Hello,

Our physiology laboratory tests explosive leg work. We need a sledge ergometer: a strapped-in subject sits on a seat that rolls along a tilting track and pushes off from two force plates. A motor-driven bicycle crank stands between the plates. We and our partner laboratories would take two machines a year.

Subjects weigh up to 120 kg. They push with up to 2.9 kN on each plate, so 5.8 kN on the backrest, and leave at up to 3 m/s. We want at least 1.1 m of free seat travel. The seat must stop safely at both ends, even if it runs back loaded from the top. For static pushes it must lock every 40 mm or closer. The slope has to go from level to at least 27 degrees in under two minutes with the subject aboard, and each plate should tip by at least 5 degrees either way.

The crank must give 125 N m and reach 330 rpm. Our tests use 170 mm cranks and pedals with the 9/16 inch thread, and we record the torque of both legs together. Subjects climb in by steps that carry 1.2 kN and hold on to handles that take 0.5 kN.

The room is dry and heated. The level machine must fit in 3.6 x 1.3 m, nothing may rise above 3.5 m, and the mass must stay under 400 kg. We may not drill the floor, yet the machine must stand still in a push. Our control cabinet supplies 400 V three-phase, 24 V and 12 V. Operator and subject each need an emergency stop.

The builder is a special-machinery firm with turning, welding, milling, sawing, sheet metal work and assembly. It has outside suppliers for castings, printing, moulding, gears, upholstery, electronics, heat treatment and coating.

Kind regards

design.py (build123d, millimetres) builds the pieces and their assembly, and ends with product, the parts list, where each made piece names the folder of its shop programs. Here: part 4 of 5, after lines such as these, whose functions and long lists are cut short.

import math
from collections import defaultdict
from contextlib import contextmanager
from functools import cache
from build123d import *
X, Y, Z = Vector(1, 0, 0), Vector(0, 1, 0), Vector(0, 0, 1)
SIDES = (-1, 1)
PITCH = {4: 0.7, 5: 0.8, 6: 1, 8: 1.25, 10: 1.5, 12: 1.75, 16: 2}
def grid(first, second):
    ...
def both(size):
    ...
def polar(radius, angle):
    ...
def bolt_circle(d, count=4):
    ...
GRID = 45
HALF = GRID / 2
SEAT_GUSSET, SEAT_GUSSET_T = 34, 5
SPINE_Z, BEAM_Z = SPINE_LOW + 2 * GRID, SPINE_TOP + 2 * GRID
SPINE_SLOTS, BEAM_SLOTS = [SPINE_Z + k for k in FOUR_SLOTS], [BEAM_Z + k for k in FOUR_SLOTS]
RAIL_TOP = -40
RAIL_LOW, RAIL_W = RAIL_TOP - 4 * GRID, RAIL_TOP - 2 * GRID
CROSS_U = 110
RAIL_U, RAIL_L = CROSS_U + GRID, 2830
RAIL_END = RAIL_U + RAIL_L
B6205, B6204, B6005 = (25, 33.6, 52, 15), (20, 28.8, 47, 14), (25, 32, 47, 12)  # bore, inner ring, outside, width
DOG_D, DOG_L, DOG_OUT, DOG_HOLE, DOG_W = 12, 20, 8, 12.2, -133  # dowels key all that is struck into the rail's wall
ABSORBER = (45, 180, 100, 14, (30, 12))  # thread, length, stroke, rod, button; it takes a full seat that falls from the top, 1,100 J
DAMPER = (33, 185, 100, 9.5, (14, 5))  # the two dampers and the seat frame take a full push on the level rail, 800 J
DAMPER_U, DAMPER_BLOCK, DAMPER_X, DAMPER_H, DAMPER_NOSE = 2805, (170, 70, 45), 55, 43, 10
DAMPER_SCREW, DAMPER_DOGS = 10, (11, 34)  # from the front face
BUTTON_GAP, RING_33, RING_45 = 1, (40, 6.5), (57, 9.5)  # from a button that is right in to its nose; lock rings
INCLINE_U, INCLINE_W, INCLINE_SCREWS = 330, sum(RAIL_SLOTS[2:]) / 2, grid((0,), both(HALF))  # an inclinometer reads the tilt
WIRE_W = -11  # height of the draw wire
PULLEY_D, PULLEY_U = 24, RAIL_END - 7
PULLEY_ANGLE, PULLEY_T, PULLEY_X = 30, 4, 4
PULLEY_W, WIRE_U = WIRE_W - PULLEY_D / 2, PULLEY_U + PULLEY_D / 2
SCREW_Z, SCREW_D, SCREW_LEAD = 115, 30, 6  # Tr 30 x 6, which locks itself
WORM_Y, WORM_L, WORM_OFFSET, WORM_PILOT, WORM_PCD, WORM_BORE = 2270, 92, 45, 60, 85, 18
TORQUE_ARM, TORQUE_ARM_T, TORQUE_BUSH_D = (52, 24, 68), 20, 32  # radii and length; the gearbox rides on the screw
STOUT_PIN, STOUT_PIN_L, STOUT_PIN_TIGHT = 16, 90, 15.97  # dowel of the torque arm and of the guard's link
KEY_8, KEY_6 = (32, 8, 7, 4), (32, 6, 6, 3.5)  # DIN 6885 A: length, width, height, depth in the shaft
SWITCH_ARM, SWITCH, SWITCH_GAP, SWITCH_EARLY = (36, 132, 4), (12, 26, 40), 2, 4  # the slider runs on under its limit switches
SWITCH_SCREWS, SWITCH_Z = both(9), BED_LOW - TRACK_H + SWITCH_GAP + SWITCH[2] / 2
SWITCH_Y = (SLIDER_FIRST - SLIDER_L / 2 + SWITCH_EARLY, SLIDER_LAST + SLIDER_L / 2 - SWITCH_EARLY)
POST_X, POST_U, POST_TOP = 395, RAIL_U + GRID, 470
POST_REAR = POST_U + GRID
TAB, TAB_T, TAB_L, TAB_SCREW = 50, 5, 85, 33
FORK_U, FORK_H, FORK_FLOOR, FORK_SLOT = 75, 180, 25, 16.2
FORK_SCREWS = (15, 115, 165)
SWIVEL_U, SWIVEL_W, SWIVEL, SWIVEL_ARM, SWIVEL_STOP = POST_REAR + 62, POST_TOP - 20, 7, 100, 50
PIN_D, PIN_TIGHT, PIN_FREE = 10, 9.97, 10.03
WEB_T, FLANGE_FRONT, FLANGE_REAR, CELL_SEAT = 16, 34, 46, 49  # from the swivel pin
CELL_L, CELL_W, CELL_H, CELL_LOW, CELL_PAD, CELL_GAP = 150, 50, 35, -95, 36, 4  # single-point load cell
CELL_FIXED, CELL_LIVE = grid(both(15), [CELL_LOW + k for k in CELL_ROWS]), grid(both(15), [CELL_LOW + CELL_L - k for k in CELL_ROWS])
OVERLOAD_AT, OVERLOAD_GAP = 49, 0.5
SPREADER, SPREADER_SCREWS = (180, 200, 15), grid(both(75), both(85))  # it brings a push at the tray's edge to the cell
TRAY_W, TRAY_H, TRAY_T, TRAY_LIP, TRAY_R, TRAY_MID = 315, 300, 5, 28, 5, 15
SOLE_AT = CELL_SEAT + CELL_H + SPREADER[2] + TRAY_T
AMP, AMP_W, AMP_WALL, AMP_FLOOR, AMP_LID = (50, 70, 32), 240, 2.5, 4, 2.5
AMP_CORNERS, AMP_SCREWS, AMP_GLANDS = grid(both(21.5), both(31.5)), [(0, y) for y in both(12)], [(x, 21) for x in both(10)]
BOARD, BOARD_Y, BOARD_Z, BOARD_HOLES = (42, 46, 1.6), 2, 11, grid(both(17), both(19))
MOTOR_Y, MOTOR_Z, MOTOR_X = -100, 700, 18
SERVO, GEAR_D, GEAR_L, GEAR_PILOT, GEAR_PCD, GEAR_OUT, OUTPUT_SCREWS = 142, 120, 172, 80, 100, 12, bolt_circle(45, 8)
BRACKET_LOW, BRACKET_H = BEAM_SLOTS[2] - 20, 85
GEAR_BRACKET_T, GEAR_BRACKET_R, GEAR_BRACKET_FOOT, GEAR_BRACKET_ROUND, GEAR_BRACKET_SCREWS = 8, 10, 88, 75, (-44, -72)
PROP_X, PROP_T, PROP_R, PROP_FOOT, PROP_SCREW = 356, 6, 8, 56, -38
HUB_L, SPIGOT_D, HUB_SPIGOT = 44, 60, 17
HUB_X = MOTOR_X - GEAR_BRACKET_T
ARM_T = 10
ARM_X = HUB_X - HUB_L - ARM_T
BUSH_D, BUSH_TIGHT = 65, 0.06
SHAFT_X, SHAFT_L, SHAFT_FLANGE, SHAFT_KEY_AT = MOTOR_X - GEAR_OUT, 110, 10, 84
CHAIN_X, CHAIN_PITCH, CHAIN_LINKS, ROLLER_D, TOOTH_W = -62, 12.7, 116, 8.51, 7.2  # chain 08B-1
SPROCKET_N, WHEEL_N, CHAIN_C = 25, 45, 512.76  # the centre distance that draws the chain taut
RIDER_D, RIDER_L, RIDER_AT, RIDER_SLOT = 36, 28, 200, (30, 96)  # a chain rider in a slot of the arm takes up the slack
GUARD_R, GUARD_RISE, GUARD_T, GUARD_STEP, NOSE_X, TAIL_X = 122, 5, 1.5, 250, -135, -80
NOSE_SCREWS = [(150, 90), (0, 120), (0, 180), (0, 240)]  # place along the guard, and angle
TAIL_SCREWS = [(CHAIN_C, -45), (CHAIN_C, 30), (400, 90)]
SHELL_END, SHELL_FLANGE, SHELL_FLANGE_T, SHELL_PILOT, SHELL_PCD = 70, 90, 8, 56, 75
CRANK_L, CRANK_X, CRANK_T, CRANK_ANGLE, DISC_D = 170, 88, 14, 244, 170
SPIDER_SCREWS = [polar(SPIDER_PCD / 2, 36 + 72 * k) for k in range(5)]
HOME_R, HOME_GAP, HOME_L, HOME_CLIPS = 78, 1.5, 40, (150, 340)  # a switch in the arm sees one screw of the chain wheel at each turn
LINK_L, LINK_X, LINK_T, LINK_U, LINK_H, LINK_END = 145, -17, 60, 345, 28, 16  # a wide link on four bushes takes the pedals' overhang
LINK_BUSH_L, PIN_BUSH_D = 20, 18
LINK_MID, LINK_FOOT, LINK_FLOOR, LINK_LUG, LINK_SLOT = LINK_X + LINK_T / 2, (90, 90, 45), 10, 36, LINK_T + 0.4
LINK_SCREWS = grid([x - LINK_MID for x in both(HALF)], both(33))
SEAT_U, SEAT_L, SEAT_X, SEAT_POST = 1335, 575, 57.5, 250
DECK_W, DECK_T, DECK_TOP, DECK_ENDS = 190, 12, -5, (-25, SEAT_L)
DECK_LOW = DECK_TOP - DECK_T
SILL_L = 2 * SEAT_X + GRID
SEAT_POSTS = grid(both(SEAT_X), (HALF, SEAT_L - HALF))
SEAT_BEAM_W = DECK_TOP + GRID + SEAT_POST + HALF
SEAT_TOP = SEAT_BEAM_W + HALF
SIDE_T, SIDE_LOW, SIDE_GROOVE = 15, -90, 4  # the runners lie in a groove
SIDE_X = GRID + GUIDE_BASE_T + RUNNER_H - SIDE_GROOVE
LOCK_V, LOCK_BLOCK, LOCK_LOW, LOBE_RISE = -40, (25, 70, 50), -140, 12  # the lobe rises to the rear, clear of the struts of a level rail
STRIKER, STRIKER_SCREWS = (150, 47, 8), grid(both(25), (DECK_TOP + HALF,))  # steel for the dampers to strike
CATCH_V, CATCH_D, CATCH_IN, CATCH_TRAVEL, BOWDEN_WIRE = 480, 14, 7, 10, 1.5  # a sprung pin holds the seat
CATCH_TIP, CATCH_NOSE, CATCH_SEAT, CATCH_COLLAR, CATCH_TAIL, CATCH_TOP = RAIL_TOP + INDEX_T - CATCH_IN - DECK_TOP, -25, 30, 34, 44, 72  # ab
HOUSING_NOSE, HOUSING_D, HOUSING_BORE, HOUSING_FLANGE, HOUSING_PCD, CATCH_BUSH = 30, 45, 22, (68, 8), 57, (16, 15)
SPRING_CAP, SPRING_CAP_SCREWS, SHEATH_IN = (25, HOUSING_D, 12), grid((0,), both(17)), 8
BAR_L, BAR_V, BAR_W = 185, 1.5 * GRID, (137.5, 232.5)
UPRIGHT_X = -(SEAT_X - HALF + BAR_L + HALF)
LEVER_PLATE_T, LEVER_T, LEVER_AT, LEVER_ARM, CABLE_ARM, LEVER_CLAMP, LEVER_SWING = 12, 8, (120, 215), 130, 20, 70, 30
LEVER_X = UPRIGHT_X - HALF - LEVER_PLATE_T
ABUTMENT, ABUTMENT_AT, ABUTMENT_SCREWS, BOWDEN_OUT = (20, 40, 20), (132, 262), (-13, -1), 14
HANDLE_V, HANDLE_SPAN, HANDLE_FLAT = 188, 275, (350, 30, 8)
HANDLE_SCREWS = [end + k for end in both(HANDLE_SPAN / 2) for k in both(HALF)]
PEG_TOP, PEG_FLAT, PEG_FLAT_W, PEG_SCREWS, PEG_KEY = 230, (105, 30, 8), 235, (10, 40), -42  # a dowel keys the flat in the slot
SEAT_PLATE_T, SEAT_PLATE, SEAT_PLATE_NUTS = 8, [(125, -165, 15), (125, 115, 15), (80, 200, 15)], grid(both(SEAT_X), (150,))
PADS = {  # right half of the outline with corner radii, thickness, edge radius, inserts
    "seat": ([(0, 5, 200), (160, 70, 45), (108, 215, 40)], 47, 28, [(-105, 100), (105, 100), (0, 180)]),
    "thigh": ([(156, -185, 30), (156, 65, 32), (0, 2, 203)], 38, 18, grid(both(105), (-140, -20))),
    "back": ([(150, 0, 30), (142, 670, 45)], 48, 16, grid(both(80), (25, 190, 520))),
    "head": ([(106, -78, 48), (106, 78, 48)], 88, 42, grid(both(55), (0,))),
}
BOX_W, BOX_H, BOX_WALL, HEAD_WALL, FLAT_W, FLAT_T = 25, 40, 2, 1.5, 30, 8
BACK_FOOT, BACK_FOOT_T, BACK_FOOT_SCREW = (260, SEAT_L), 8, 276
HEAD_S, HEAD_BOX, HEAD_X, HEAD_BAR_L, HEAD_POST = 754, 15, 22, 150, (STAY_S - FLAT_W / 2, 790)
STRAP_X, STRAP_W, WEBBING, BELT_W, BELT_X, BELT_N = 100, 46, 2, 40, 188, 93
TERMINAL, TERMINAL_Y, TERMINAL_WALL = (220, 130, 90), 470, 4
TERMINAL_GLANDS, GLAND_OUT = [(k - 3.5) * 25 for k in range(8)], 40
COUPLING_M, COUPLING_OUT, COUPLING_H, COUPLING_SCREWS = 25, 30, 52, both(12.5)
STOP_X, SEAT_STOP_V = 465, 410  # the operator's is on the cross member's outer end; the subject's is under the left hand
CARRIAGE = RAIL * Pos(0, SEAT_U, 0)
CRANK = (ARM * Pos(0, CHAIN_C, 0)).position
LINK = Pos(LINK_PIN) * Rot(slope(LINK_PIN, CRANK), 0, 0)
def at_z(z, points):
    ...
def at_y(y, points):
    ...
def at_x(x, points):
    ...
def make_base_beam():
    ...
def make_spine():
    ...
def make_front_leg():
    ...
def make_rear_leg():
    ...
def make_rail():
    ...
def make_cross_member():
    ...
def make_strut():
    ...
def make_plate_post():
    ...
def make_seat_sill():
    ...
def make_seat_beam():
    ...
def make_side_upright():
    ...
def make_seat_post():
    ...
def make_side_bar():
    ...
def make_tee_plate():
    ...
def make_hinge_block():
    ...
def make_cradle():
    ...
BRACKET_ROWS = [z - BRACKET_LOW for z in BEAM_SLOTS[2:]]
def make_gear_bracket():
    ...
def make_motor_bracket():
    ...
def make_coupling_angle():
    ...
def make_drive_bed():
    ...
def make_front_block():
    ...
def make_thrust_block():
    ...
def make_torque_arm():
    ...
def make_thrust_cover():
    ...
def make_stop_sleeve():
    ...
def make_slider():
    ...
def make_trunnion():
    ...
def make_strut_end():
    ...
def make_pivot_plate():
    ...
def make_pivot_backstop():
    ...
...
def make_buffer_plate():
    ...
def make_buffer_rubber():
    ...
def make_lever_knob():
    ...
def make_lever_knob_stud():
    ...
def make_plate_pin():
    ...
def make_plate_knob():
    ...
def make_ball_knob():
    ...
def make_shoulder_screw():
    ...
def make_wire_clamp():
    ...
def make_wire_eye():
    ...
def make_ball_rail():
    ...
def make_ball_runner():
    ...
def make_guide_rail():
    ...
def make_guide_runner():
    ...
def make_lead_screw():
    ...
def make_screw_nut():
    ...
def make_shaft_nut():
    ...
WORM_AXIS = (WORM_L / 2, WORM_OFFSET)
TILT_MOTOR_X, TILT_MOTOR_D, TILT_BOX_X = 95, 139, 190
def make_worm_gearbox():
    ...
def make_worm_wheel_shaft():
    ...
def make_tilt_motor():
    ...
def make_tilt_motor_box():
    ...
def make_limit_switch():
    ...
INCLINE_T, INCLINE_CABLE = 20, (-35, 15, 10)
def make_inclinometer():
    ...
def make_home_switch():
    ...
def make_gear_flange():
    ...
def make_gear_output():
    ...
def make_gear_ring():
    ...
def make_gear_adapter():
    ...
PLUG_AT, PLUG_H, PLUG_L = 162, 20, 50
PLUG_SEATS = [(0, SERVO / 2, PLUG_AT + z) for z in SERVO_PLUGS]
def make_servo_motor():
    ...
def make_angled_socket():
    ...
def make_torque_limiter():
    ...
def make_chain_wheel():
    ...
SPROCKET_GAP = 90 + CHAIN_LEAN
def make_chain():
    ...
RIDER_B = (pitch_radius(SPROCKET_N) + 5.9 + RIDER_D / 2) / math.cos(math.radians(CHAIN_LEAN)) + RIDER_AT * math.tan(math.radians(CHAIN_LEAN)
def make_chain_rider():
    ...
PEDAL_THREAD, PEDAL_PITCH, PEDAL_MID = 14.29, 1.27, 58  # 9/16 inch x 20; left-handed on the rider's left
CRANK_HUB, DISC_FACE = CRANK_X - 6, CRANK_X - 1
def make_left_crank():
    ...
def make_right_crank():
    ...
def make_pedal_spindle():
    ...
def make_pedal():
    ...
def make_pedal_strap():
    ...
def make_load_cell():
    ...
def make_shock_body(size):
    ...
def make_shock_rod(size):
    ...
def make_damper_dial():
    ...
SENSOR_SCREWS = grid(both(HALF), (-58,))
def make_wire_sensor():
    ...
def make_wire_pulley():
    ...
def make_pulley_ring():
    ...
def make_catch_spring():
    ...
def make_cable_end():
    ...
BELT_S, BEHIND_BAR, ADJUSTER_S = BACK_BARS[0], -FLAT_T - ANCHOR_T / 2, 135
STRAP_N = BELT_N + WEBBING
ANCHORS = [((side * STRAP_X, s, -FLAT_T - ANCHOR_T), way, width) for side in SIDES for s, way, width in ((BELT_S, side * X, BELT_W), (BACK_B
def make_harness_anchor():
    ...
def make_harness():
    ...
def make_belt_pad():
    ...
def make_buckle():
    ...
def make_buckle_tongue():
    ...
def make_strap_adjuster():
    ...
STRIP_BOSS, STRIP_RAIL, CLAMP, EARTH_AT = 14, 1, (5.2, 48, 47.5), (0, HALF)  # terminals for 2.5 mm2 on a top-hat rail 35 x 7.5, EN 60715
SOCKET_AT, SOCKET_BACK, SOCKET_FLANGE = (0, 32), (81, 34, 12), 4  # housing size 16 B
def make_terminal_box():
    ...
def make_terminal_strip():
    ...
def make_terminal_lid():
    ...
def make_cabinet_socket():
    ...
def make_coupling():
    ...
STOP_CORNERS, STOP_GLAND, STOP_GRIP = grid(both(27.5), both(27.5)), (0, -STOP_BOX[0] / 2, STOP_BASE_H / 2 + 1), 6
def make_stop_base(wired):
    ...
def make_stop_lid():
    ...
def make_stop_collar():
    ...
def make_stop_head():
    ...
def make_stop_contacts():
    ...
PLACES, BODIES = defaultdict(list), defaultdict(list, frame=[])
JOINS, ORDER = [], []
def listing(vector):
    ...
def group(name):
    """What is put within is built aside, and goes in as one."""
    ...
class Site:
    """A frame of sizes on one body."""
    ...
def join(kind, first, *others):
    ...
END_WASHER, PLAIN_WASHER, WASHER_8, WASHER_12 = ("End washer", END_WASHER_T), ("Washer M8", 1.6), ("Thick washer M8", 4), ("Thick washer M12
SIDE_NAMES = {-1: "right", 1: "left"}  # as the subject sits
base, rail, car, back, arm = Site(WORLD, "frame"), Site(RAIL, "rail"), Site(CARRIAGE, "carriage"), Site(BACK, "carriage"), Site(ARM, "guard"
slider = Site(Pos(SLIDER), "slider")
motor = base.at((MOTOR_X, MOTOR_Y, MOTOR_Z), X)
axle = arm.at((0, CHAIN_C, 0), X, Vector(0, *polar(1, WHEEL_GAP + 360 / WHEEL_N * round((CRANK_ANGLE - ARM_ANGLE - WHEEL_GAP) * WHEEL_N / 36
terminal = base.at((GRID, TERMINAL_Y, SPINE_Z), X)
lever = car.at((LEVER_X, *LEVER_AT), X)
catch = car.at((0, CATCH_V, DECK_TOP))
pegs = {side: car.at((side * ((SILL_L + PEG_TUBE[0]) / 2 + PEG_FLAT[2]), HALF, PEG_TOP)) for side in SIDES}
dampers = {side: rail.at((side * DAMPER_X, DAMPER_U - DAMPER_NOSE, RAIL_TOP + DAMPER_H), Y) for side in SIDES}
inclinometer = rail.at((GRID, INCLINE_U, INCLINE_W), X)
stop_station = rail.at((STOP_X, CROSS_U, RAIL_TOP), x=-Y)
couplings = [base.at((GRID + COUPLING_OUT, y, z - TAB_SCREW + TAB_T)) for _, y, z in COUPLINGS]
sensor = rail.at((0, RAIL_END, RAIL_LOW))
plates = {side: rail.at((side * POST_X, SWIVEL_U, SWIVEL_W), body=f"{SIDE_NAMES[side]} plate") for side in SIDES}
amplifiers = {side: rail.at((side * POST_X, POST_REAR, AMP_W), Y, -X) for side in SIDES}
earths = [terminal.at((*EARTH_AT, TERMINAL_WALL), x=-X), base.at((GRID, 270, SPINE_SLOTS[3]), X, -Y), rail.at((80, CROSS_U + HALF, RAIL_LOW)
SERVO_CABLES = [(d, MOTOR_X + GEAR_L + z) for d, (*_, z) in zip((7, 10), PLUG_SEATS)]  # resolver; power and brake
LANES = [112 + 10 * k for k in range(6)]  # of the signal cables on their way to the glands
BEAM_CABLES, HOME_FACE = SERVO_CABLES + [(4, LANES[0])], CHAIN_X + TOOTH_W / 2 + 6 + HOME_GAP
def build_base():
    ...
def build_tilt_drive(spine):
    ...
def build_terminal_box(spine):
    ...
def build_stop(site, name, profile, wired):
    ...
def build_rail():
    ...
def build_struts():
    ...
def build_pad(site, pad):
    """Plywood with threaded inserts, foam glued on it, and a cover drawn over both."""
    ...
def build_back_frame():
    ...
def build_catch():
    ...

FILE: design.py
def build_carriage():
    beams = [car.profile("Seat beam", (x, 0, SEAT_BEAM_W), Y, SEAT_L, Z) for x in both(SEAT_X)]
    posts = [car.profile("Seat post", (x, v, DECK_TOP + GRID), Z, SEAT_POST) for x, v in SEAT_POSTS]
    front_sill, rear_sill = [car.profile("Seat sill", (-SILL_L / 2, v, DECK_TOP + HALF), X, SILL_L, Z) for v in (HALF, SEAT_L - HALF)]
    front_posts = dict(zip(SIDES, posts[::2]))
    frame = build_back_frame()
    for side in SIDES:
        outside = side * (SIDE_X + SIDE_T)
        with group(f"{SIDE_NAMES[side]} carriage side") as plate:
            car.put(car.add(f"{SIDE_NAMES[side].capitalize()} carriage side", (side * SIDE_X, 0, 0), X))
            car.fit("Stop block", (side * SIDE_X, LOCK_V, LOCK_LOW), x=side * X, way=-side * X)
            car.screws("Screw M8x35", -side * X, at_x(outside, SIDE_LOCK_SCREWS))
        car.put(plate, side * X, 60)
        car.screws("Screw M5x16", -side * X, at_x(outside, SIDE_RUNNER_SCREWS))
    with group("carriage") as built:
        car.put(car.add("Carriage deck", (0, 0, DECK_LOW)))
        build_catch()
        car.fit("Wire eye", (0, DECK_ENDS[1], WIRE_W), Y, travel=20)
        for profile in (front_sill, rear_sill, *posts[1::2]):
            car.put(profile["group"], Z, 50)
        for side, post in front_posts.items():
            corner = car.at((side * (SEAT_X - HALF), HALF, DECK_TOP + GRID), x=-side * X)
            with group(f"{SIDE_NAMES[side]} front post") as braced:
                car.put(post["group"])
                corner.fit("Seat gusset", way=X, travel=30)
                corner.screws("Screw M8x16", -X, [(SEAT_GUSSET_T, 0, HALF)], post, SEAT_GUSSET_T)
            car.put(braced, Z, 50)
            corner.screws("Screw M8x16", -Z, [(HALF, 0, SEAT_GUSSET_T)], front_sill, SEAT_GUSSET_T)
        car.screws("Screw M10x80", Z, at_z(DECK_LOW, SEAT_POSTS))
        striker = car.at((0, SEAT_L, 0), Y, -X)
        striker.fit("Striker plate", travel=30)
        striker.screws("Sunk screw M8x20", -Z, at_z(STRIKER[2], STRIKER_SCREWS), rear_sill, STRIKER[2])
        for beam in beams:
            car.put(beam["group"], Z, 50)
        car.fit("Seat plate", (0, 0, SEAT_TOP))
        car.put(frame, Z, 50)
        car.screws("Sunk screw M10x80", -Z, at_z(SEAT_TOP + SEAT_PLATE_T, SEAT_POSTS[::2]))
        car.screws("Screw M10x80", -Z, at_z(SEAT_TOP + BACK_FOOT_T, SEAT_POSTS[1::2]))
        for side, beam, point in zip(SIDES, beams, SEAT_PLATE_NUTS):
            car.screws("Sunk screw M8x20", -Z, [(*point, SEAT_TOP + SEAT_PLATE_T)], beam, SEAT_PLATE_T)
            car.screws("Screw M8x20", -Z, [(side * SEAT_X, BACK_FOOT_SCREW, SEAT_TOP + BACK_FOOT_T)], beam, BACK_FOOT_T)
            flat, t = car.at((side * SILL_L / 2, HANDLE_V, SEAT_BEAM_W), side * X), HANDLE_FLAT[2]
            with group(f"{SIDE_NAMES[side]} handle") as handle:
                join("weld", flat.put(flat.add("Handle flat")), car.fit("Handle", (side * (SILL_L / 2 + t), HANDLE_V, SEAT_BEAM_W), x=side * X, way=side * X))
            flat.put(handle, Z, 40)
            flat.screws("Screw M8x20", -Z, at_z(t, grid(HANDLE_SCREWS, (0,))), beam, t)
        build_stop(car.at((SILL_L / 2, SEAT_STOP_V, SEAT_BEAM_W), X), "Radio stop", beams[1], wired=False)
        for pad in ("seat", "thigh"):
            car.put(build_pad(car.at((0, 0, SEAT_TOP + SEAT_PLATE_T)), pad), Z, 50)
        car.screws("Screw M8x16", Z, at_z(SEAT_TOP, SEAT_PLATE_SCREWS))
        head = back.at((0, HEAD_S, 0))
        back.put(build_pad(back, "back"), Z, 50)
        back.put(build_pad(head, "head"), Z, 50)
        head.screws("Screw M8x16", Z, at_z(-FLAT_T, PADS["head"][3]))
        back.screws("Screw M8x16", Z, at_z(-FLAT_T, PADS["back"][3]))
        on_belt = BELT_N + WEBBING / 2
        back.put([back.add("Harness anchor", point, x=way)[0] for point, way, _ in ANCHORS], -Z, 30)
        back.put(back.add("Harness") + back.add("Belt pad"), in_place="threaded")
        back.put(back.add("Buckle", (-2, BELT_S, on_belt)) + back.add("Buckle tongue", (46, BELT_S, on_belt)), Z, 30)
        back.put([back.add("Strap adjuster", (x, ADJUSTER_S, STRAP_N + WEBBING / 2))[0] for x in both(STRAP_X)], Z, 30)
        back.screws("Screw M8x12", Z, [point for point, *_ in ANCHORS], washer=PLAIN_WASHER)
    car.put(built, Z, 100)
    for side in SIDES:
        car.screws("Screw M6x25", -Z, [(x, v, DECK_TOP) for x, v in DECK_SCREWS if x * side > 0])
        flat, t = car.at((side * SILL_L / 2, HALF, PEG_FLAT_W), side * X, Z), PEG_FLAT[2]
        peg = pegs[side]
        with group(f"{SIDE_NAMES[side]} peg") as welded:
            plate = flat.put(flat.add("Peg flat"))
            tube = peg.fit(f"{SIDE_NAMES[side].capitalize()} peg", way=side * X)
            join("weld", plate, tube)
            join("press", plate, flat.fit("Dowel 10x18", (PEG_KEY, 0, t - 0.5), -Z, travel=20))
            join("press", tube, peg.fit("Tube plug", travel=14), peg.fit("Tube plug", peg_path(side)[-1], side * X, travel=20))
        flat.put(welded, Z, 40)
        flat.screws("Screw M8x20", -Z, at_z(t, grid(PEG_SCREWS, (0,))), front_posts[side], t)
    return front_posts[-1]


def build_lever(post):
    t = LEVER_PLATE_T
    with group("side frame") as built:
        car.put([car.add("Side bar", (HALF - SEAT_X, BAR_V, w), -X)[0] for w in BAR_W])
        car.fit("Side upright", (UPRIGHT_X, BAR_V, BAR_W[0] - HALF), way=-X)
        lever.fit("Lever plate", way=-Z)
        lever.screws("Sunk screw M8x70", Z, at_z(0, [from_lever(BAR_V, w) for w in BAR_W]))
        car.fit("Cable abutment", (LEVER_X, *ABUTMENT_AT), way=-X)
        car.screws("Screw M5x20", -X, [(LEVER_X + t, ABUTMENT_AT[0] + v, ABUTMENT_AT[1]) for v in ABUTMENT_SCREWS])
        hand = lever.at((0, 0, -LEVER_T), body="lever")
        with group("lever") as handle:
            hand.put(hand.add("Catch lever"))
            hand.screws("Sunk screw M6x16", -Z, [(-LEVER_ARM, 0, LEVER_T)])
            hand.fit("Ball knob", (-LEVER_ARM, 0, 0), -Z, travel=20)
            hand.fit("Wire clamp", (CABLE_ARM, 0, 0), -Z, travel=20)
        lever.put(handle, -Z, 30)
        lever.fit("Washer M8", (0, 0, -LEVER_T), -Z, travel=15)
        lever.fit("Shoulder screw", z=-Z, travel=25)
        knob = lever.at((0, -LEVER_CLAMP, -LEVER_T), -Z)
        knob.put(knob.add("Lever knob") + knob.add("Lever knob stud"), Z, 25)
    car.put(built, Y, 50)
    car.screws("Screw M8x60", -Y, [(-SEAT_X, BAR_V + HALF, w) for w in BAR_W], post, GRID, WASHER_8)


def build_rail_end(beam):
    stop, (_, high, thick) = rail.at((0, DAMPER_U + DAMPER_BLOCK[2], RAIL_TOP), -Y), DAMPER_BLOCK
    with group("damper block") as pinned:
        join("press", stop.put(stop.add("Damper block")), stop.put([stop.add("Dowel 12x20", (0, -DOG_OUT, thick - u), Y)[0] for u in DAMPER_DOGS], -Y, 20))
    stop.put(pinned, Y, 30)
    stop.screws("Screw M8x80", -Y, at_y(high, grid(both(HALF), (thick - DAMPER_SCREW,))), beam, high)
    for side, damper in dampers.items():
        damper.put(damper.add("Damper body") + damper.add("Damper dial") + damper.add("Damper rod", body=f"{SIDE_NAMES[side]} damper"), Z, 170)
        damper.fit("Lock ring M33", (0, 0, DAMPER_NOSE), -Z, travel=130)
        damper.fit("Lock ring M33", (0, 0, DAMPER_NOSE + thick), travel=160)
    sensor.fit("Wire sensor", way=-Z)
    sensor.screws("Screw M8x16", Z, at_z(-4, SENSOR_SCREWS), beam, 4)
    rail.fit("Pulley bar", (PULLEY_X, RAIL_END, RAIL_TOP), -Y, way=Z)
    rail.screws("Screw M8x16", -Z, [(HALF, RAIL_END - PULLEY_ANGLE / 2 - 2, RAIL_TOP + PULLEY_T)], beam, PULLEY_T)
    pulley = rail.at((0, PULLEY_U, PULLEY_W), X)
    pulley.put(pulley.add("Pulley ring", (0, 0, -PULLEY_X)) + pulley.add("Wire pulley", body="pulley"), -Z, 20)
    pulley.screws("Screw M5x20", Z, [(0, 0, -PULLEY_X)])
    pulley.fit("Nut M5", (0, 0, PULLEY_X + PULLEY_T), travel=12)


def build_force_plate(side, post):
    plate, amp = plates[side], amplifiers[side]
    face = plate.at((0, SOLE_AT, TRAY_MID), -Y)
    with group(plate.body) as built:
        plate.put(plate.add("Cell carrier", z=X))
        plate.screws("Set screw M6x20", Y, [(0, CELL_SEAT - OVERLOAD_GAP - 20, OVERLOAD_AT)])  # the overload stop
        plate.fit("Nut M6", (0, FLANGE_FRONT, OVERLOAD_AT), -Y, travel=12)
        plate.fit("Load cell", way=Y)
        plate.screws("Screw M8x30", Y, at_y(FLANGE_FRONT, CELL_FIXED))
        face.fit("Plate spreader", (0, 0, TRAY_T), way=-Z)
        face.fit("Foot plate", way=-Z)
        face.screws("Black sunk screw M8x35", Z, at_z(0, TRAY_SCREWS))
        face.screws("Black sunk screw M6x16", Z, at_z(0, SPREADER_SCREWS))
    fork = rail.at((side * POST_X, POST_REAR, POST_TOP - FORK_H))
    holder = fork.fit("Plate fork", way=Y)
    fork.screws("Screw M8x35", -Y, at_y(FORK_FLOOR, grid((0,), FORK_SCREWS)), post, FORK_FLOOR)
    plate.put(built, Y, 80)
    join("press", holder, *[plate.fit("Dowel 10x45", (-HALF, 0, w), X, way=side * X, body="rail") for w in (0, -SWIVEL_STOP)])
    knob = plate.at((side * HALF, 0, -SWIVEL_ARM), side * X, body=f"{plate.body} pin")
    knob.put(knob.add("Plate knob") + knob.add("Plate pin"), Z, 60)
    tab = rail.at((side * (POST_X - HALF), POST_U, POST_TOP), side * Y, -Z)
    tab.fit("Post tab", way=Y)
    tab.screws("Screw M8x16", -Y, at_y(TAB_T, grid((TAB_SCREW,), both(HALF))), post, TAB_T)
    amp.fit("Amplifier box")
    amp.screws("Screw M5x16", -Z, at_z(AMP_FLOOR, AMP_SCREWS), post, AMP_FLOOR)
    amp.put([amp.add("Gland M12", p, -Y)[0] for p in at_y(-AMP[1] / 2, AMP_GLANDS)], -Y, 15)
    amp.put([amp.add("Gland nut", p, Y, Z)[0] for p in at_y(AMP_WALL - AMP[1] / 2, AMP_GLANDS)], Y, 7)
    amp.fit("Amplifier board", (0, BOARD_Y, BOARD_Z))
    amp.screws("Tapping screw 2.9x9.5", -Z, at_z(BOARD_Z + BOARD[2], BOARD_POSTS))
    amp.fit("Amplifier lid", (0, 0, AMP[2]))
    amp.screws("Tapping screw 2.9x9.5", -Z, at_z(AMP[2] + AMP_LID, AMP_CORNERS))


def build_crank_drive(front, beam):
    for name, x, t, columns, screw in (("Gear bracket", MOTOR_X, GEAR_BRACKET_T, GEAR_BRACKET_SCREWS, "Screw M8x20"), ("Motor bracket", PROP_X, PROP_T, (PROP_SCREW,), "Screw M8x16")):
        here = base.at((x, 0, BRACKET_LOW))
        here.fit(name, way=-Y)
        here.screws(screw, Y, at_y(-t, grid(columns, BRACKET_ROWS)), front, t)
    shaft = arm.at((SHAFT_X, 0, 0), -X, Vector(0, *polar(1, SPROCKET_GAP)), "drive shaft")
    motor.put(motor.add("Gear flange") + motor.add("Gear ring") + motor.add("Gear adapter") + motor.add("Servo motor", (0, 0, GEAR_L)) + shaft.add("Gear output", (0, 0, -GEAR_OUT), -Z), Z, 60)
    base.put([base.add("Angled socket", (MOTOR_X + GEAR_L + z, MOTOR_Y, MOTOR_Z + y))[0] for _, y, z in PLUG_SEATS], Z, 20)
    shaft.fit("Drive shaft")
    shaft.screws("Locking screw M6x20", -Z, at_z(SHAFT_FLANGE, OUTPUT_SCREWS))
    hub = base.at((HUB_X, MOTOR_Y, MOTOR_Z), -X)
    house = hub.fit("Drive hub", travel=130)
    hub.screws("Screw M8x55", -Z, at_z(HUB_L - 9, bolt_circle(GEAR_PCD)))
    hub.bearing(6005, (0, 0, HUB_END - B6005[3]), Z, "Drive shaft-1", house[0], "drive shaft", "frame", travel=80)
    plate = arm.at((ARM_X, 0, 0), X)
    shell = plate.at((CHAIN_C, 0, 0))
    with group("guard arm") as built:
        join("press", plate.put(plate.add("Guard arm")), plate.fit("Bush"))
        house = shell.fit("Crank shell")
        shell.screws("Screw M6x16", -Z, at_z(ARM_T + SHELL_FLANGE_T, bolt_circle(SHELL_PCD)))
        axle.fit("Crank axle", travel=200)
        for z, clip, way in zip((ARM_X, SHELL_END - B6005[3]), AXLE_CLIPS, (-Z, Z)):
            axle.bearing(6005, (0, 0, z), Z, "Crank axle-1", house[0], "crank", "guard", way, 90)
            axle.fit("Circlip 25", (0, 0, clip + 0.05), way=way, travel=70)
    arm.put(built, -X, 260)
    hub.fit("Circlip 60", (0, 0, CLIP_AT + 0.05), travel=80)
    foot, link = rail.at((LINK_MID, LINK_U, RAIL_TOP)), Site(LINK, "link").at((LINK_X, 0, 0), X)
    holder = foot.fit("Link foot", way=Y, travel=100)
    foot.screws("Screw M8x20", -Z, at_z(LINK_FLOOR, LINK_SCREWS), beam, LINK_FLOOR)
    with group("link") as standing:
        body = link.put(link.add("Guard link"))
        for (name, at), (z, way) in grid((("Link bush", LINK_L), ("Pin bush", 0)), ((0, -Z), (LINK_T - LINK_BUSH_L, Z))):
            join("press", body, link.fit(name, (at, 0, z), way=way, travel=30))
    link.put(standing, Z, 130, turn={"at": listing(CRANK), "axis": listing(X), "angle": -30})
    shell.fit("Circlip 60", (0, 0, SHELL_CLIP_AT + 0.05), travel=100)
    join("press", holder, foot.fit("Dowel 16x90", (-STOUT_PIN_L / 2, 0, LINK_H), X, travel=100))
    shell.fit("Home switch", (-HOME_R, 0, HOME_FACE - ARM_X), travel=30)
    shell.fit("Thin nut M8", (-HOME_R, 0, ARM_T), travel=30)
    for a in HOME_CLIPS:
        clip = plate.at((a, 0, ARM_T), x=Y)
        clip.fit("Cable clip 4", travel=20)
        clip.screws("Screw M4x10", -Z, [(CLIP_SCREW, 0, 2 * CLIP_BAND)])
    shaft.fit("Key 8", (B6005[0] / 2 - KEY_8[3], 0, SHAFT_KEY_AT), X, Z, travel=20)
    shaft.fit("Torque limiter", (0, 0, SHAFT_X - CHAIN_X), -Z, way=Z, travel=80)
    shaft.screws("Locking screw M8x25", -Z, [(0, 0, SHAFT_L + 1)], washer=END_WASHER)
    with group("chain wheel") as marked:
        axle.put(axle.add("Chain wheel", (0, 0, CHAIN_X)))
        axle.screws("Locking screw M6x10", -Z, [(HOME_R, 0, CHAIN_X + TOOTH_W / 2)])
    axle.put(marked, -Z, 80)
    arm.put(arm.add("Chain", (CHAIN_X, 0, 0), X), in_place="wound")
    plate.fit("Chain rider", (RIDER_AT, RIDER_B, 0), -Z, way=Y, travel=50)
    plate.screws("Locking screw M8x40", -Z, [(RIDER_AT, RIDER_B, ARM_T)], washer=WASHER_8)
    with group("guard") as guard:  # TIG corner welds, powder coated as one
        nose, tail = arm.at((NOSE_X, 0, 0), X), arm.at((TAIL_X, 0, 0), X)
        nose_band, nose_face = nose.put(nose.add("Nose band")), nose.fit("Nose face", way=-Z, travel=70)
        tail_band, tail_face = tail.fit("Tail band", way=X), tail.fit("Tail face", way=-Z)
        join("weld", nose_band, nose_face, tail_band)
        join("weld", tail_face, tail_band, nose_face)
    arm.put(guard, -X, 120)
    for point, way in rim(NOSE_SCREWS + TAIL_SCREWS, GUARD_R, ARM_T / 2):
        plate.screws("Button screw M5x12", way, [point])
    for side in SIDES:
        here = axle.at((0, 0, 0), side * Z, -side * X)
        here.fit(f"{SIDE_NAMES[side].capitalize()} crank", travel=40)
        here.screws("Locking screw M8x25", -Z, [(0, 0, CRANK_X + CRANK_T)], washer=END_WASHER)
        pedal, moving = base.at(here.point(CRANK_L, 0, CRANK_X + CRANK_T), side * X, body="crank"), f"{SIDE_NAMES[side]} pedal"
        strap = base.add("Pedal strap", pedal.point(0, 0, PEDAL_MID), x=Y, body=moving)
        pedal.put(pedal.add(f"{moving.capitalize()} spindle") + pedal.add("Pedal", body=moving) + strap, Z, 30)
    axle.screws("Sunk screw M8x30", Z, at_z(-DISC_FACE, SPIDER_SCREWS))


@cache
def build():
    spine, front = build_base()
    build_tilt_drive(spine)
    build_terminal_box(spine)
    beam, posts = build_rail()
    build_struts()
    build_lever(build_carriage())
    build_rail_end(beam)
    for side in SIDES:
        build_force_plate(side, posts[side])
    build_crank_drive(front, beam)
    for step in ORDER:  # a profile may have no nuts
        if "steps" in step:
            step["steps"] = [s for s in step["steps"] if s["put"]]


def copies(name, piece):
    build()
    return [place * piece for place in PLACES[name]]


# ======== Cables

def cable(d, finish, *legs, bend=None):
    """Legs are a site and points on it; the corners between are rounded."""
    marks = [(site.body, Vector(site.point(*p))) for site, *points in legs for p in points]
    ways = [(b - a).normalized() for (_, a), (_, b) in zip(marks, marks[1:])]
    through = [[marks[0][0], listing(marks[0][1]), listing(ways[0])]]
    for k, (body, p) in enumerate(marks[1:-1]):
        before, after = ways[k], ways[k + 1]
        room = min((p - marks[j][1]).length * (0.9 if j in (0, len(marks) - 1) else 0.48) for j in (k, k + 2))
        reach = min((bend or 4 * d) * math.tan(math.radians(before.get_angle(after) / 2)), room)
        through += [[body, listing(p - before * reach), listing(before)], [body, listing(p + after * reach), listing(after)]] if reach > 0.5 else [[body, listing(p), listing(after)]]
    return {"d": d, "finish": finish, "through": through + [[marks[-1][0], listing(marks[-1][1]), listing(ways[-1])]]}


def to_terminal(gland, low, *way):
    """The last leg of a cable: along its way, then up through a gland to the terminals."""
    x, y = GRID + GLAND_OUT, TERMINAL_Y + TERMINAL_GLANDS[gland]
    return (base, *way, *dict.fromkeys([(way[-1][0], y, low), (x, y, low)]), (x, y, SPINE_Z - CLAMP[1] / 2))


def down_lane(gland, y):
    """From the slack loop at the hinge to a gland."""
    return to_terminal(gland, 192, (LANES[gland], y, 330), (LANES[gland], 250, 192))


def cables():
    grey, black, earth, in_slot, gland_x = "grey rubber", "black rubber", "#8fae2c plastic", GRID - 7, GRID + GLAND_OUT
    plug_z, inside = MOTOR_Z + SERVO / 2 + PLUG_H, CLAMP[1] / 2
    made = []
    for (d, x), run, coupling in zip(SERVO_CABLES, (400, 376), couplings):
        y, top = 2 * GRID + CLIP_BAND + d / 2, coupling.point(0, 0, COUPLING_H)
        made.append(cable(d, black, (base, (x, MOTOR_Y + PLUG_L, plug_z), (x, 30, plug_z), (x, y, 640), (x, y, run), (*top[:2], run), top)))
    z, top = SCREW_Z + WORM_OFFSET + TILT_MOTOR_D / 2 + 20, couplings[2].point(0, 0, COUPLING_H)
    made.append(cable(8, black, (base, (TILT_BOX_X, WORM_Y + WORM_AXIS[0] - 60, z), (TILT_BOX_X, top[1], z), (TILT_BOX_X, top[1], 330), (*top[:2], 330), top)))
    x, y, a = ARM_X + ARM_T + CLIP_BAND + 2, 2 * GRID + CLIP_BAND + 2, CHAIN_C - HOME_R
    made.append(cable(4, black, (arm, (HOME_FACE + HOME_L, a, 0), (12, a, 0), (12, a - 35, 0), (x, a - 70, 0), (x, 120, 0)),
                      to_terminal(0, 192, (30, 30, 745), (LANES[0], 50, 700), (LANES[0], y, 630), (LANES[0], y, 192))))
    for gland, side in enumerate(SIDES, 1):  # force signals, in the slots of post and cross member
        amp, x, u, run, drop = amplifiers[side], side * (POST_X - HALF), POST_U + HALF, CROSS_U + side * HALF, LANES[gland]
        (cell_x, high), (out_x, _) = AMP_GLANDS
        made.append(cable(4, black, (plates[side], (0, CELL_SEAT + 18, CELL_LOW - 8), (0, CELL_SEAT + 18, -150)),
                          (amp, (cell_x, -105, 95), (cell_x, -105, high), (cell_x, -22, high), (cell_x, -10, BOARD_Z + BOARD[2] + 3))))
        made.append(cable(5, grey, (amp, (out_x, -10, BOARD_Z + BOARD[2] + 3), (out_x, -22, high), (out_x, -80, high)),
                          (rail, (x - side * 10, POST_REAR + 10, 115), (x - side * 10, u, 70), (x + side * 7, u, 30), (x + side * 7, u, RAIL_LOW - 22), (x, run + 10, RAIL_LOW - 22),
                           (x - side * 40, run, RAIL_LOW + 7), (drop + side * 30, run, RAIL_LOW + 7), (drop, run, RAIL_LOW - 50)), down_lane(gland, 205)))
    x, u, run = LANES[3], RAIL_U + 4, CROSS_U + HALF
    made.append(cable(5, black, (stop_station, (0, -19, STOP_GLAND[2]), (0, -78, STOP_GLAND[2])),
                      (rail, (360, run, RAIL_TOP + 12), (320, run, RAIL_TOP - 7), (210, run, RAIL_TOP - 7), (175, run, RAIL_TOP + 18), (x, u, RAIL_TOP + 18), (x, u, RAIL_LOW - 50)), down_lane(3, 205)))
    made.append(cable(5, grey, (sensor, (38, -44, -32), (38, -90, -32), (HALF, -150, 7)),
                      (rail, (HALF, 300, RAIL_LOW + 7), (HALF, 260, RAIL_LOW - 4), (LANES[4], 190, RAIL_LOW - 4), (LANES[4], 165, RAIL_LOW - 50)), down_lane(4, 215)))
    x, u, w = LANES[5], RAIL_U + CLIP_BAND + 2, INCLINE_W + INCLINE_CABLE[1]
    made.append(cable(4, grey, (inclinometer, INCLINE_CABLE, Vector(INCLINE_CABLE) - X * 30), (rail, (x, 230, w), (x, u, w), (x, u, RAIL_LOW - 50)), down_lane(5, 225)))
    x, z = GRID + SWITCH_ARM[2] + SWITCH[0] / 2, SWITCH_Z + SWITCH[2] / 2
    (front, rear), up = SWITCH_Y, z + 18
    made.append(cable(4, black, to_terminal(7, 185, (x, front, z), (x, front, up), (x + 8, front - 45, up), (gland_x, 660, 185))))
    made.append(cable(4, black, to_terminal(6, 185, (x, rear, z), (x, rear, up), (x + 8, rear - 45, up), (x + 8, rear - 45, SPINE_SLOTS[2]), (in_slot, rear - 110, SPINE_SLOTS[2]),
                                            (in_slot, 700, SPINE_SLOTS[2]), (70, 650, SPINE_SLOTS[2]), (150, 630, 300), (150, 630, 185))))
    barrel = [(LUG_L + k, 0, TOOTHED + LUG_D / 2) for k in (0, 26)]
    made.append(cable(4, earth, (earths[0], *barrel), (terminal, (-60, 48, 12), (-60, 48, GLAND_OUT), (-60, inside, GLAND_OUT))))
    made.append(cable(4, earth, (earths[2], *barrel[:1], (LUG_L + 14, 0, barrel[0][2])), (rail, (112, CROSS_U + HALF, RAIL_LOW - 50)), (base, (100, 200, 370)), (earths[1], *barrel[::-1])))
    for x in (-27, -9, 9, 27):  # from the socket to the terminals: stop circuit, switches, 12 V, signals
        made.append(cable(4, grey, (terminal, (x, 44, TERMINAL[2] - SOCKET_BACK[2]), (x, 44, GLAND_OUT), (x, inside, GLAND_OUT))))
    made.append(cable(0.8, "steel", (rail, (0, WIRE_U, RAIL_LOW + 4), (0, WIRE_U, WIRE_W), (0, DAMPER_U - 5, WIRE_W)), (car, (0, DECK_ENDS[1] + 15, WIRE_W)), bend=PULLEY_D / 2))
    x, v = LEVER_X - BOWDEN_OUT, LEVER_AT[0] + CABLE_ARM
    bows = (car, (x, v, 375), (0, CATCH_V, 175))
    made.append(cable(5, black, (car, (x, v, ABUTMENT_AT[1])), bows, (catch, (0, 0, CATCH_TOP + SPRING_CAP[2] - SHEATH_IN)), bend=50))
    made.append(cable(BOWDEN_WIRE, "steel", (Site(CARRIAGE, "lever"), (x, v, LEVER_AT[1] - 4)), bows, (Site(catch.frame, "catch"), (0, 0, CATCH_TAIL + 10)), bend=50))
    return made


# ======== Materials, and what is bought

PROFILE, ALUMINIUM, STEEL, SHEET, C45, ALLOY = "aluminium 6063-T6", "aluminium 6061-T6", "mild steel S235", "steel DC01", "steel C45", "alloy steel 42CrMo4"
S355, LINED = "structural steel S355", "mild steel strip with sintered bronze and PTFE lining"
ACETAL, NYLON_12, PLYWOOD, FOAM, HIDE, LAMINATE = "acetal (POM)", "PA12", "plywood", "foam", "leather", "FR4"
CLEAR_ANODISED, BLACK_ANODISED, SMOKED = "#c3c6c2 anodised aluminium", "#1b1b1d anodised aluminium", "#55524a anodised aluminium"
OLIVE, ZINC, BURNISHED, BLACK, VINYL_BLACK = "#6a5e42 zinc steel", "zinc steel", "blackened steel", "black paint", "#242324 leather"
STANDARDS = {"Screw": "ISO4762", "Sunk screw": "ISO10642", "Black sunk screw": "ISO10642", "Button screw": "ISO7380", "Set screw": "ISO4026", "Tapping screw": "TAPPING"}


def made(material, finish, *names, **words):
    return {name: {"folder": name.lower().replace(" ", "_"), "material": material, "finish": finish, **words} for name in names}


def screws():
    build()
    sizes = [(name, *name.rpartition(" ")[::2]) for name in PLACES]
    return {name: {"bought": f"{STANDARDS[kind]} {size}", "finish": BURNISHED if "Black" in kind else "zinc steel"} for name, kind, size in sizes if kind in STANDARDS}


def thread(male, d, points, way, length, pitch=None):
    return [{"male": male, "d": d, "pitch": pitch or PITCH[d], "from": listing(Vector(p)), "to": listing(Vector(p) + way * length)} for p in points]


def axial(male, d, start, end, pitch=None):
    return thread(male, d, [(0, 0, start)], Z, end - start, pitch)


def unit(bought, *parts, **words):
    """The parts of what is sold as one: name, material, finish, grams, and threads if it has any."""
    return {name: {"bought": bought, "material": material, "finish": finish, "grams": grams, **words, **({"threads": sum(threads, [])} if threads else {})} for name, material, finish, grams, *threads in parts}


def hinge(name, on, moves, at, axis=X, **more):
    return {"name": name, "type": "hinge", "on": on, "moves": moves, "at": listing(at), "axis": listing(axis), **more}


def slide(name, on, moves, at, axis, travel, **more):
    return {**hinge(name, on, moves, at, axis, **more), "type": "slide", "range": travel}


if __name__ == "__main__":
    assembly = Compound(children=[
        *copies("Spine", make_spine()),  # Spine
        *copies("Base beam", make_base_beam()),  # Base beam
        *copies("Tee plate", make_tee_plate()),  # Tee plate
        *copies("Front leg", make_front_leg()),  # Front leg
        *copies("Rear leg", make_rear_leg()),  # Rear leg
        *copies("Hinge block", make_hinge_block()),  # Hinge block
        *copies("Cradle", make_cradle()),  # Cradle
        *copies("Torque arm", make_torque_arm()),  # Torque arm
        *copies("Slider", make_slider()),  # Slider
        *copies("Thrust block", make_thrust_block()),  # Thrust block
        *copies("Thrust cover", make_thrust_cover()),  # Thrust cover
        *copies("End washer", make_end_washer()),  # End washer
        *copies("Stop sleeve", make_stop_sleeve()),  # Stop sleeve
        *copies("Front block", make_front_block()),  # Front block
        *copies("Drive bed", make_drive_bed()),  # Drive bed
        *copies("Switch arm", make_switch_arm()),  # Switch arm
        *copies("Coupling angle", make_coupling_angle()),  # Coupling angle
        *copies("Rail", make_rail()),  # Rail
        *copies("Cross member", make_cross_member()),  # Cross member
        *copies("Plate post", make_plate_post()),  # Plate post
        *copies("Index bar", make_index_bar()),  # Index bar
        *copies("Upper index bar", make_upper_index_bar()),  # Upper index bar
        *copies("Guide base", make_guide_base()),  # Guide base
        *copies("Post strap", make_post_strap()),  # Post strap
        *copies("Pivot plate", make_pivot_plate()),  # Pivot plate
        *copies("Pivot backstop", make_pivot_backstop()),  # Pivot backstop
        *copies("Start block", make_start_block()),  # Start block
        *copies("Absorber block", make_absorber_block()),  # Absorber block
        *copies("Hinge pin", make_hinge_pin()),  # Hinge pin
        *copies("Hinge cheek", make_hinge_cheek()),  # Hinge cheek
        *copies("Strut", make_strut()),  # Strut
        *copies("Strut end", make_strut_end()),  # Strut end
        *copies("Trunnion", make_trunnion()),  # Trunnion
        *copies("Seat beam", make_seat_beam()),  # Seat beam
        *copies("Seat post", make_seat_post()),  # Seat post
        *copies("Seat sill", make_seat_sill()),  # Seat sill
        *copies("Back foot", make_back_foot()),  # Back foot
        *copies("Back upright", make_back_upright()),  # Back upright
        *copies("Back stay", make_back_stay()),  # Back stay
        *copies("Back bar", make_back_bar()),  # Back bar
        *copies("Head post", make_head_post()),  # Head post
        *copies("Head bar", make_head_bar()),  # Head bar
        *copies("Right carriage side", make_right_carriage_side()),  # Right carriage side
        *copies("Stop block", make_stop_block()),  # Stop block
        *copies("Left carriage side", make_left_carriage_side()),  # Left carriage side

        *copies("Carriage deck", make_carriage_deck()),  # Carriage deck
        *copies("Catch housing", make_catch_housing()),  # Catch housing
        *copies("Catch pin", make_catch_pin()),  # Catch pin
        *copies("Spring cap", make_spring_cap()),  # Spring cap
        *copies("Striker plate", make_striker_plate()),  # Striker plate
        *copies("Seat plate", make_seat_plate()),  # Seat plate
        *copies("Handle flat", make_handle_flat()),  # Handle flat
        *copies("Handle", make_handle()),  # Handle
        *copies("Seat board", make_seat_board()),  # Seat board
        *copies("Seat foam", make_seat_foam()),  # Seat foam
        *copies("Seat cover", make_seat_cover()),  # Seat cover
        *copies("Thigh board", make_thigh_board()),  # Thigh board
        *copies("Thigh foam", make_thigh_foam()),  # Thigh foam
        *copies("Thigh cover", make_thigh_cover()),  # Thigh cover
        *copies("Back board", make_back_board()),  # Back board
        *copies("Back foam", make_back_foam()),  # Back foam
        *copies("Back cover", make_back_cover()),  # Back cover
        *copies("Head board", make_head_board()),  # Head board
        *copies("Head foam", make_head_foam()),  # Head foam
        *copies("Head cover", make_head_cover()),  # Head cover
        *copies("Peg flat", make_peg_flat()),  # Peg flat
        *copies("Right peg", make_right_peg()),  # Right peg
        *copies("Left peg", make_left_peg()),  # Left peg
        *copies("Side bar", make_side_bar()),  # Side bar
        *copies("Side upright", make_side_upright()),  # Side upright
        *copies("Lever plate", make_lever_plate()),  # Lever plate
        *copies("Cable abutment", make_cable_abutment()),  # Cable abutment
        *copies("Catch lever", make_catch_lever()),  # Catch lever
        *copies("Damper block", make_damper_block()),  # Damper block
        *copies("Pulley bar", make_pulley_bar()),  # Pulley bar
        *copies("Cell carrier", make_cell_carrier()),  # Cell carrier
        *copies("Plate spreader", make_plate_spreader()),  # Plate spreader
        *copies("Foot plate", make_foot_plate()),  # Foot plate
        *copies("Plate fork", make_plate_fork()),  # Plate fork
        *copies("Post tab", make_post_tab()),  # Post tab
        *copies("Amplifier box", make_amplifier_box()),  # Amplifier box
        *copies("Amplifier board", make_amplifier_board()),  # Amplifier board
        *copies("Amplifier lid", make_amplifier_lid()),  # Amplifier lid
        *copies("Gear bracket", make_gear_bracket()),  # Gear bracket
        *copies("Motor bracket", make_motor_bracket()),  # Motor bracket
        *copies("Drive shaft", make_drive_shaft()),  # Drive shaft
        *copies("Drive hub", make_drive_hub()),  # Drive hub
        *copies("Guard arm", make_guard_arm()),  # Guard arm
        *copies("Crank shell", make_crank_shell()),  # Crank shell
        *copies("Crank axle", make_crank_axle()),  # Crank axle
        *copies("Link foot", make_link_foot()),  # Link foot
        *copies("Guard link", make_guard_link()),  # Guard link
        *copies("Nose band", make_nose_band()),  # Nose band
        *copies("Nose face", make_nose_face()),  # Nose face
        *copies("Tail band", make_tail_band()),  # Tail band
        *copies("Tail face", make_tail_face()),  # Tail face
        *copies("Gusset", make_gusset()),  # Gusset
        *copies("Core screw", make_core_screw()),  # Core screw
        *copies("Foot stud", make_foot_stud()),  # Foot stud
        *copies("Foot pad", make_foot_pad()),  # Foot pad
        *copies("Foot sole", make_foot_sole()),  # Foot sole
        *copies("Slot cover", make_slot_cover()),  # Slot cover
        *copies("Earth lug", make_earth_lug()),  # Earth lug
        *copies("Worm gearbox", make_worm_gearbox()),  # Worm gearbox
        *copies("Worm wheel shaft", make_worm_wheel_shaft()),  # Worm wheel shaft
        *copies("Tilt motor", make_tilt_motor()),  # Tilt motor
        *copies("Tilt motor box", make_tilt_motor_box()),  # Tilt motor box
        *copies("Lead screw", make_lead_screw()),  # Lead screw
        *copies("Screw nut", make_screw_nut()),  # Screw nut
        *copies("Shaft nut", make_shaft_nut()),  # Shaft nut
        *copies("Ball rail", make_ball_rail()),  # Ball rail
        *copies("Ball runner", make_ball_runner()),  # Ball runner
        *copies("Limit switch", make_limit_switch()),  # Limit switch
        *copies("Terminal box", make_terminal_box()),  # Terminal box
        *copies("Terminal strip", make_terminal_strip()),  # Terminal strip
        *copies("Terminal lid", make_terminal_lid()),  # Terminal lid
        *copies("Cabinet socket", make_cabinet_socket()),  # Cabinet socket
        *copies("Signal coupling", make_coupling()),  # Signal coupling
        *copies("Power coupling", make_coupling()),  # Power coupling
        *copies("Guide runner", make_guide_runner()),  # Guide runner
        *copies("Guide rail", make_guide_rail()),  # Guide rail
        *copies("Small gusset", make_small_gusset()),  # Small gusset
        *copies("Buffer plate", make_buffer_plate()),  # Buffer plate
        *copies("Buffer rubber", make_buffer_rubber()),  # Buffer rubber
        *copies("Inclinometer", make_inclinometer()),  # Inclinometer
        *copies("Stop lid", make_stop_lid()),  # Stop lid
        *copies("Stop collar", make_stop_collar()),  # Stop collar
        *copies("Stop head", make_stop_head()),  # Stop head
        *copies("Stop contacts", make_stop_contacts()),  # Stop contacts
        *copies("Rod end", make_rod_end()),  # Rod end
        *copies("Rod end ball", make_rod_end_ball()),  # Rod end ball
        *copies("Cable end", make_cable_end()),  # Cable end
        *copies("Catch spring", make_catch_spring()),  # Catch spring
        *copies("Wire eye", make_wire_eye()),  # Wire eye
        *copies("Seat gusset", make_seat_gusset()),  # Seat gusset
        *copies("Radio stop lid", make_stop_lid()),  # Radio stop lid
        *copies("Radio stop collar", make_stop_collar()),  # Radio stop collar
        *copies("Radio stop head", make_stop_head()),  # Radio stop head
        *copies("Wood insert", make_wood_insert()),  # Wood insert
        *copies("Harness anchor", make_harness_anchor()),  # Harness anchor
        *copies("Harness", make_harness()),  # Harness
        *copies("Belt pad", make_belt_pad()),  # Belt pad
        *copies("Buckle", make_buckle()),  # Buckle
        *copies("Buckle tongue", make_buckle_tongue()),  # Buckle tongue
        *copies("Strap adjuster", make_strap_adjuster()),  # Strap adjuster
        *copies("Tube plug", make_tube_plug()),  # Tube plug
        *copies("Ball knob", make_ball_knob()),  # Ball knob
        *copies("Wire clamp", make_wire_clamp()),  # Wire clamp
        *copies("Shoulder screw", make_shoulder_screw()),  # Shoulder screw
        *copies("Lever knob", make_lever_knob()),  # Lever knob
        *copies("Lever knob stud", make_lever_knob_stud()),  # Lever knob stud
        *copies("Damper dial", make_damper_dial()),  # Damper dial
        *copies("Wire sensor", make_wire_sensor()),  # Wire sensor
        *copies("Pulley ring", make_pulley_ring()),  # Pulley ring
        *copies("Wire pulley", make_wire_pulley()),  # Wire pulley
        *copies("Load cell", make_load_cell()),  # Load cell
        *copies("Plate knob", make_plate_knob()),  # Plate knob
        *copies("Plate pin", make_plate_pin()),  # Plate pin
        *copies("Tapping screw 2.9x9.5", make_tapping_screw()),  # Tapping screw 2.9x9.5
        *copies("Gear flange", make_gear_flange()),  # Gear flange
        *copies("Gear ring", make_gear_ring()),  # Gear ring
        *copies("Gear adapter", make_gear_adapter()),  # Gear adapter
        *copies("Servo motor", make_servo_motor()),  # Servo motor
        *copies("Gear output", make_gear_output()),  # Gear output
        *copies("Angled socket", make_angled_socket()),  # Angled socket
        *copies("Home switch", make_home_switch()),  # Home switch
        *copies("Torque limiter", make_torque_limiter()),  # Torque limiter
        *copies("Chain wheel", make_chain_wheel()),  # Chain wheel
        *copies("Chain", make_chain()),  # Chain
        *copies("Chain rider", make_chain_rider()),  # Chain rider
        *copies("Right crank", make_right_crank()),  # Right crank
        *copies("Pedal strap", make_pedal_strap()),  # Pedal strap
        *copies("Right pedal spindle", make_pedal_spindle()),  # Right pedal spindle
        *copies("Pedal", make_pedal()),  # Pedal
        *copies("Left crank", make_left_crank()),  # Left crank
        *copies("Left pedal spindle", make_pedal_spindle()),  # Left pedal spindle
        *copies("Slot nut M8", make_slot_nut(8)),  # Slot nut M8
        *copies("Thin nut M16", make_nut(16, 24, 8)),  # Thin nut M16
        *copies("Cable clip 7", make_cable_clip(7)),  # Cable clip 7
        *copies("Slot nut M4", make_slot_nut(4)),  # Slot nut M4
        *copies("Cable clip 10", make_cable_clip(10)),  # Cable clip 10
        *copies("Cable clip 4", make_cable_clip(4)),  # Cable clip 4
        *copies("Toothed washer", make_ring(5.1, 16, TOOTHED)),  # Toothed washer
        *copies("Slot nut M5", make_slot_nut(5)),  # Slot nut M5
        *copies("Torque bush", make_ring(STOUT_PIN - 0.2, TORQUE_BUSH_D + 0.2, TORQUE_ARM_T)),  # Torque bush
        *copies("Dowel 16x90", make_dowel(STOUT_PIN, STOUT_PIN_L)),  # Dowel 16x90
        *copies("Dowel 10x30", make_dowel(PIN_D, 30)),  # Dowel 10x30
        *copies("Inner ring 7204", make_inner_ring(B6204)),  # Inner ring 7204
        *copies("Outer ring 7204", make_outer_ring(B6204)),  # Outer ring 7204
        *copies("Circlip 18", make_circlip(17, 1.2, 2.4, 3.9)),  # Circlip 18
        *copies("Key 6", make_key(KEY_6)),  # Key 6
        *copies("Inner ring 6204", make_inner_ring(B6204)),  # Inner ring 6204
        *copies("Outer ring 6204", make_outer_ring(B6204)),  # Outer ring 6204
        *copies("Circlip 20", make_circlip(19, 1.2, 2.6, 4)),  # Circlip 20
        *copies("Gland M16", make_gland(16, 19, 25, 9.4)),  # Gland M16
        *copies("Dowel 12x20", make_dowel(DOG_D, DOG_L)),  # Dowel 12x20
        *copies("Absorber body", make_shock_body(ABSORBER)),  # Absorber body
        *copies("Absorber rod", make_shock_rod(ABSORBER)),  # Absorber rod
        *copies("Lock ring M45", make_ring(ABSORBER[0], *RING_45)),  # Lock ring M45
        *copies("Stop base", make_stop_base(wired=True)),  # Stop base
        *copies("Inner ring 6205", make_inner_ring(B6205)),  # Inner ring 6205
        *copies("Outer ring 6205", make_outer_ring(B6205)),  # Outer ring 6205
        *copies("Thick washer M12", make_ring(13, 30, WASHER_12[1])),  # Thick washer M12
        *copies("Thin nut M20", make_nut(20, 30, 10)),  # Thin nut M20
        *copies("Box plug", make_box_plug(BOX_W, BOX_H, BOX_WALL)),  # Box plug
        *copies("Small box plug", make_box_plug(HEAD_BOX, HEAD_BOX, HEAD_WALL)),  # Small box plug
        *copies("Catch bush", make_ring(CATCH_D + 0.02, CATCH_BUSH[0] + 0.04, CATCH_BUSH[1])),  # Catch bush
        *copies("Radio stop base", make_stop_base(wired=False)),  # Radio stop base
        *copies("Washer M8", make_ring(8.4, 16, PLAIN_WASHER[1])),  # Washer M8
        *copies("Dowel 10x18", make_dowel(PIN_D, 18)),  # Dowel 10x18
        *copies("Thick washer M8", make_ring(8.4, 21, WASHER_8[1])),  # Thick washer M8
        *copies("Damper body", make_shock_body(DAMPER)),  # Damper body
        *copies("Damper rod", make_shock_rod(DAMPER)),  # Damper rod
        *copies("Lock ring M33", make_ring(DAMPER[0], *RING_33)),  # Lock ring M33
        *copies("Nut M5", make_nut(5, 8, 4.7)),  # Nut M5
        *copies("Nut M6", make_nut(6, 10, 5.2)),  # Nut M6
        *copies("Dowel 10x45", make_dowel(PIN_D, 45)),  # Dowel 10x45
        *copies("Gland M12", make_gland(12, 15, 22, 6.4)),  # Gland M12
        *copies("Gland nut", make_nut(12, 15, 3)),  # Gland nut
        *copies("Inner ring 6005", make_inner_ring(B6005)),  # Inner ring 6005
        *copies("Outer ring 6005", make_outer_ring(B6005)),  # Outer ring 6005
        *copies("Bush", make_ring(SPIGOT_D, BUSH_D + BUSH_TIGHT, ARM_T)),  # Bush
        *copies("Circlip 25", make_circlip(AXLE_GROOVE, 1.2, 3, 4.4)),  # Circlip 25
        *copies("Circlip 60", make_circlip(CLIP_GROOVE, 2, 5.8, 7.4)),  # Circlip 60
        *copies("Link bush", make_ring(SPIGOT_D, BUSH_D + BUSH_TIGHT, LINK_BUSH_L)),  # Link bush
        *copies("Pin bush", make_ring(STOUT_PIN + 0.03, PIN_BUSH_D + 0.04, LINK_BUSH_L)),  # Pin bush
        *copies("Thin nut M8", make_nut(8, 13, 4)),  # Thin nut M8
        *copies("Key 8", make_key(KEY_8)),  # Key 8
        *copies("Black sunk screw M6x16", make_sunk_screw(6, 16)),  # Black sunk screw M6x16
        *copies("Black sunk screw M8x35", make_sunk_screw(8, 35)),  # Black sunk screw M8x35
        *copies("Button screw M5x12", make_button_screw(5, 12)),  # Button screw M5x12
        *copies("Locking screw M6x10", make_socket_screw(6, 10)),  # Locking screw M6x10
        *copies("Locking screw M6x20", make_socket_screw(6, 20)),  # Locking screw M6x20
        *copies("Locking screw M8x25", make_socket_screw(8, 25)),  # Locking screw M8x25
        *copies("Locking screw M8x40", make_socket_screw(8, 40)),  # Locking screw M8x40
        *copies("Screw M4x8", make_socket_screw(4, 8)),  # Screw M4x8
        *copies("Screw M4x10", make_socket_screw(4, 10)),  # Screw M4x10
        *copies("Screw M4x12", make_socket_screw(4, 12)),  # Screw M4x12
        *copies("Screw M4x16", make_socket_screw(4, 16)),  # Screw M4x16
        *copies("Screw M4x20", make_socket_screw(4, 20)),  # Screw M4x20
        *copies("Screw M5x12", make_socket_screw(5, 12)),  # Screw M5x12
        *copies("Screw M5x16", make_socket_screw(5, 16)),  # Screw M5x16
        *copies("Screw M5x20", make_socket_screw(5, 20)),  # Screw M5x20
        *copies("Screw M5x25", make_socket_screw(5, 25)),  # Screw M5x25
        *copies("Screw M5x30", make_socket_screw(5, 30)),  # Screw M5x30
        *copies("Screw M6x16", make_socket_screw(6, 16)),  # Screw M6x16
        *copies("Screw M6x20", make_socket_screw(6, 20)),  # Screw M6x20
        *copies("Screw M6x25", make_socket_screw(6, 25)),  # Screw M6x25
        *copies("Screw M6x30", make_socket_screw(6, 30)),  # Screw M6x30
        *copies("Screw M8x12", make_socket_screw(8, 12)),  # Screw M8x12
        *copies("Screw M8x16", make_socket_screw(8, 16)),  # Screw M8x16
        *copies("Screw M8x20", make_socket_screw(8, 20)),  # Screw M8x20
        *copies("Screw M8x30", make_socket_screw(8, 30)),  # Screw M8x30
        *copies("Screw M8x35", make_socket_screw(8, 35)),  # Screw M8x35
        *copies("Screw M8x55", make_socket_screw(8, 55)),  # Screw M8x55
        *copies("Screw M8x60", make_socket_screw(8, 60)),  # Screw M8x60
        *copies("Screw M8x70", make_socket_screw(8, 70)),  # Screw M8x70
        *copies("Screw M8x80", make_socket_screw(8, 80)),  # Screw M8x80
        *copies("Screw M8x90", make_socket_screw(8, 90)),  # Screw M8x90
        *copies("Screw M8x110", make_socket_screw(8, 110)),  # Screw M8x110
        *copies("Screw M8x120", make_socket_screw(8, 120)),  # Screw M8x120
        *copies("Screw M10x30", make_socket_screw(10, 30)),  # Screw M10x30
        *copies("Screw M10x80", make_socket_screw(10, 80)),  # Screw M10x80
        *copies("Screw M12x30", make_socket_screw(12, 30)),  # Screw M12x30
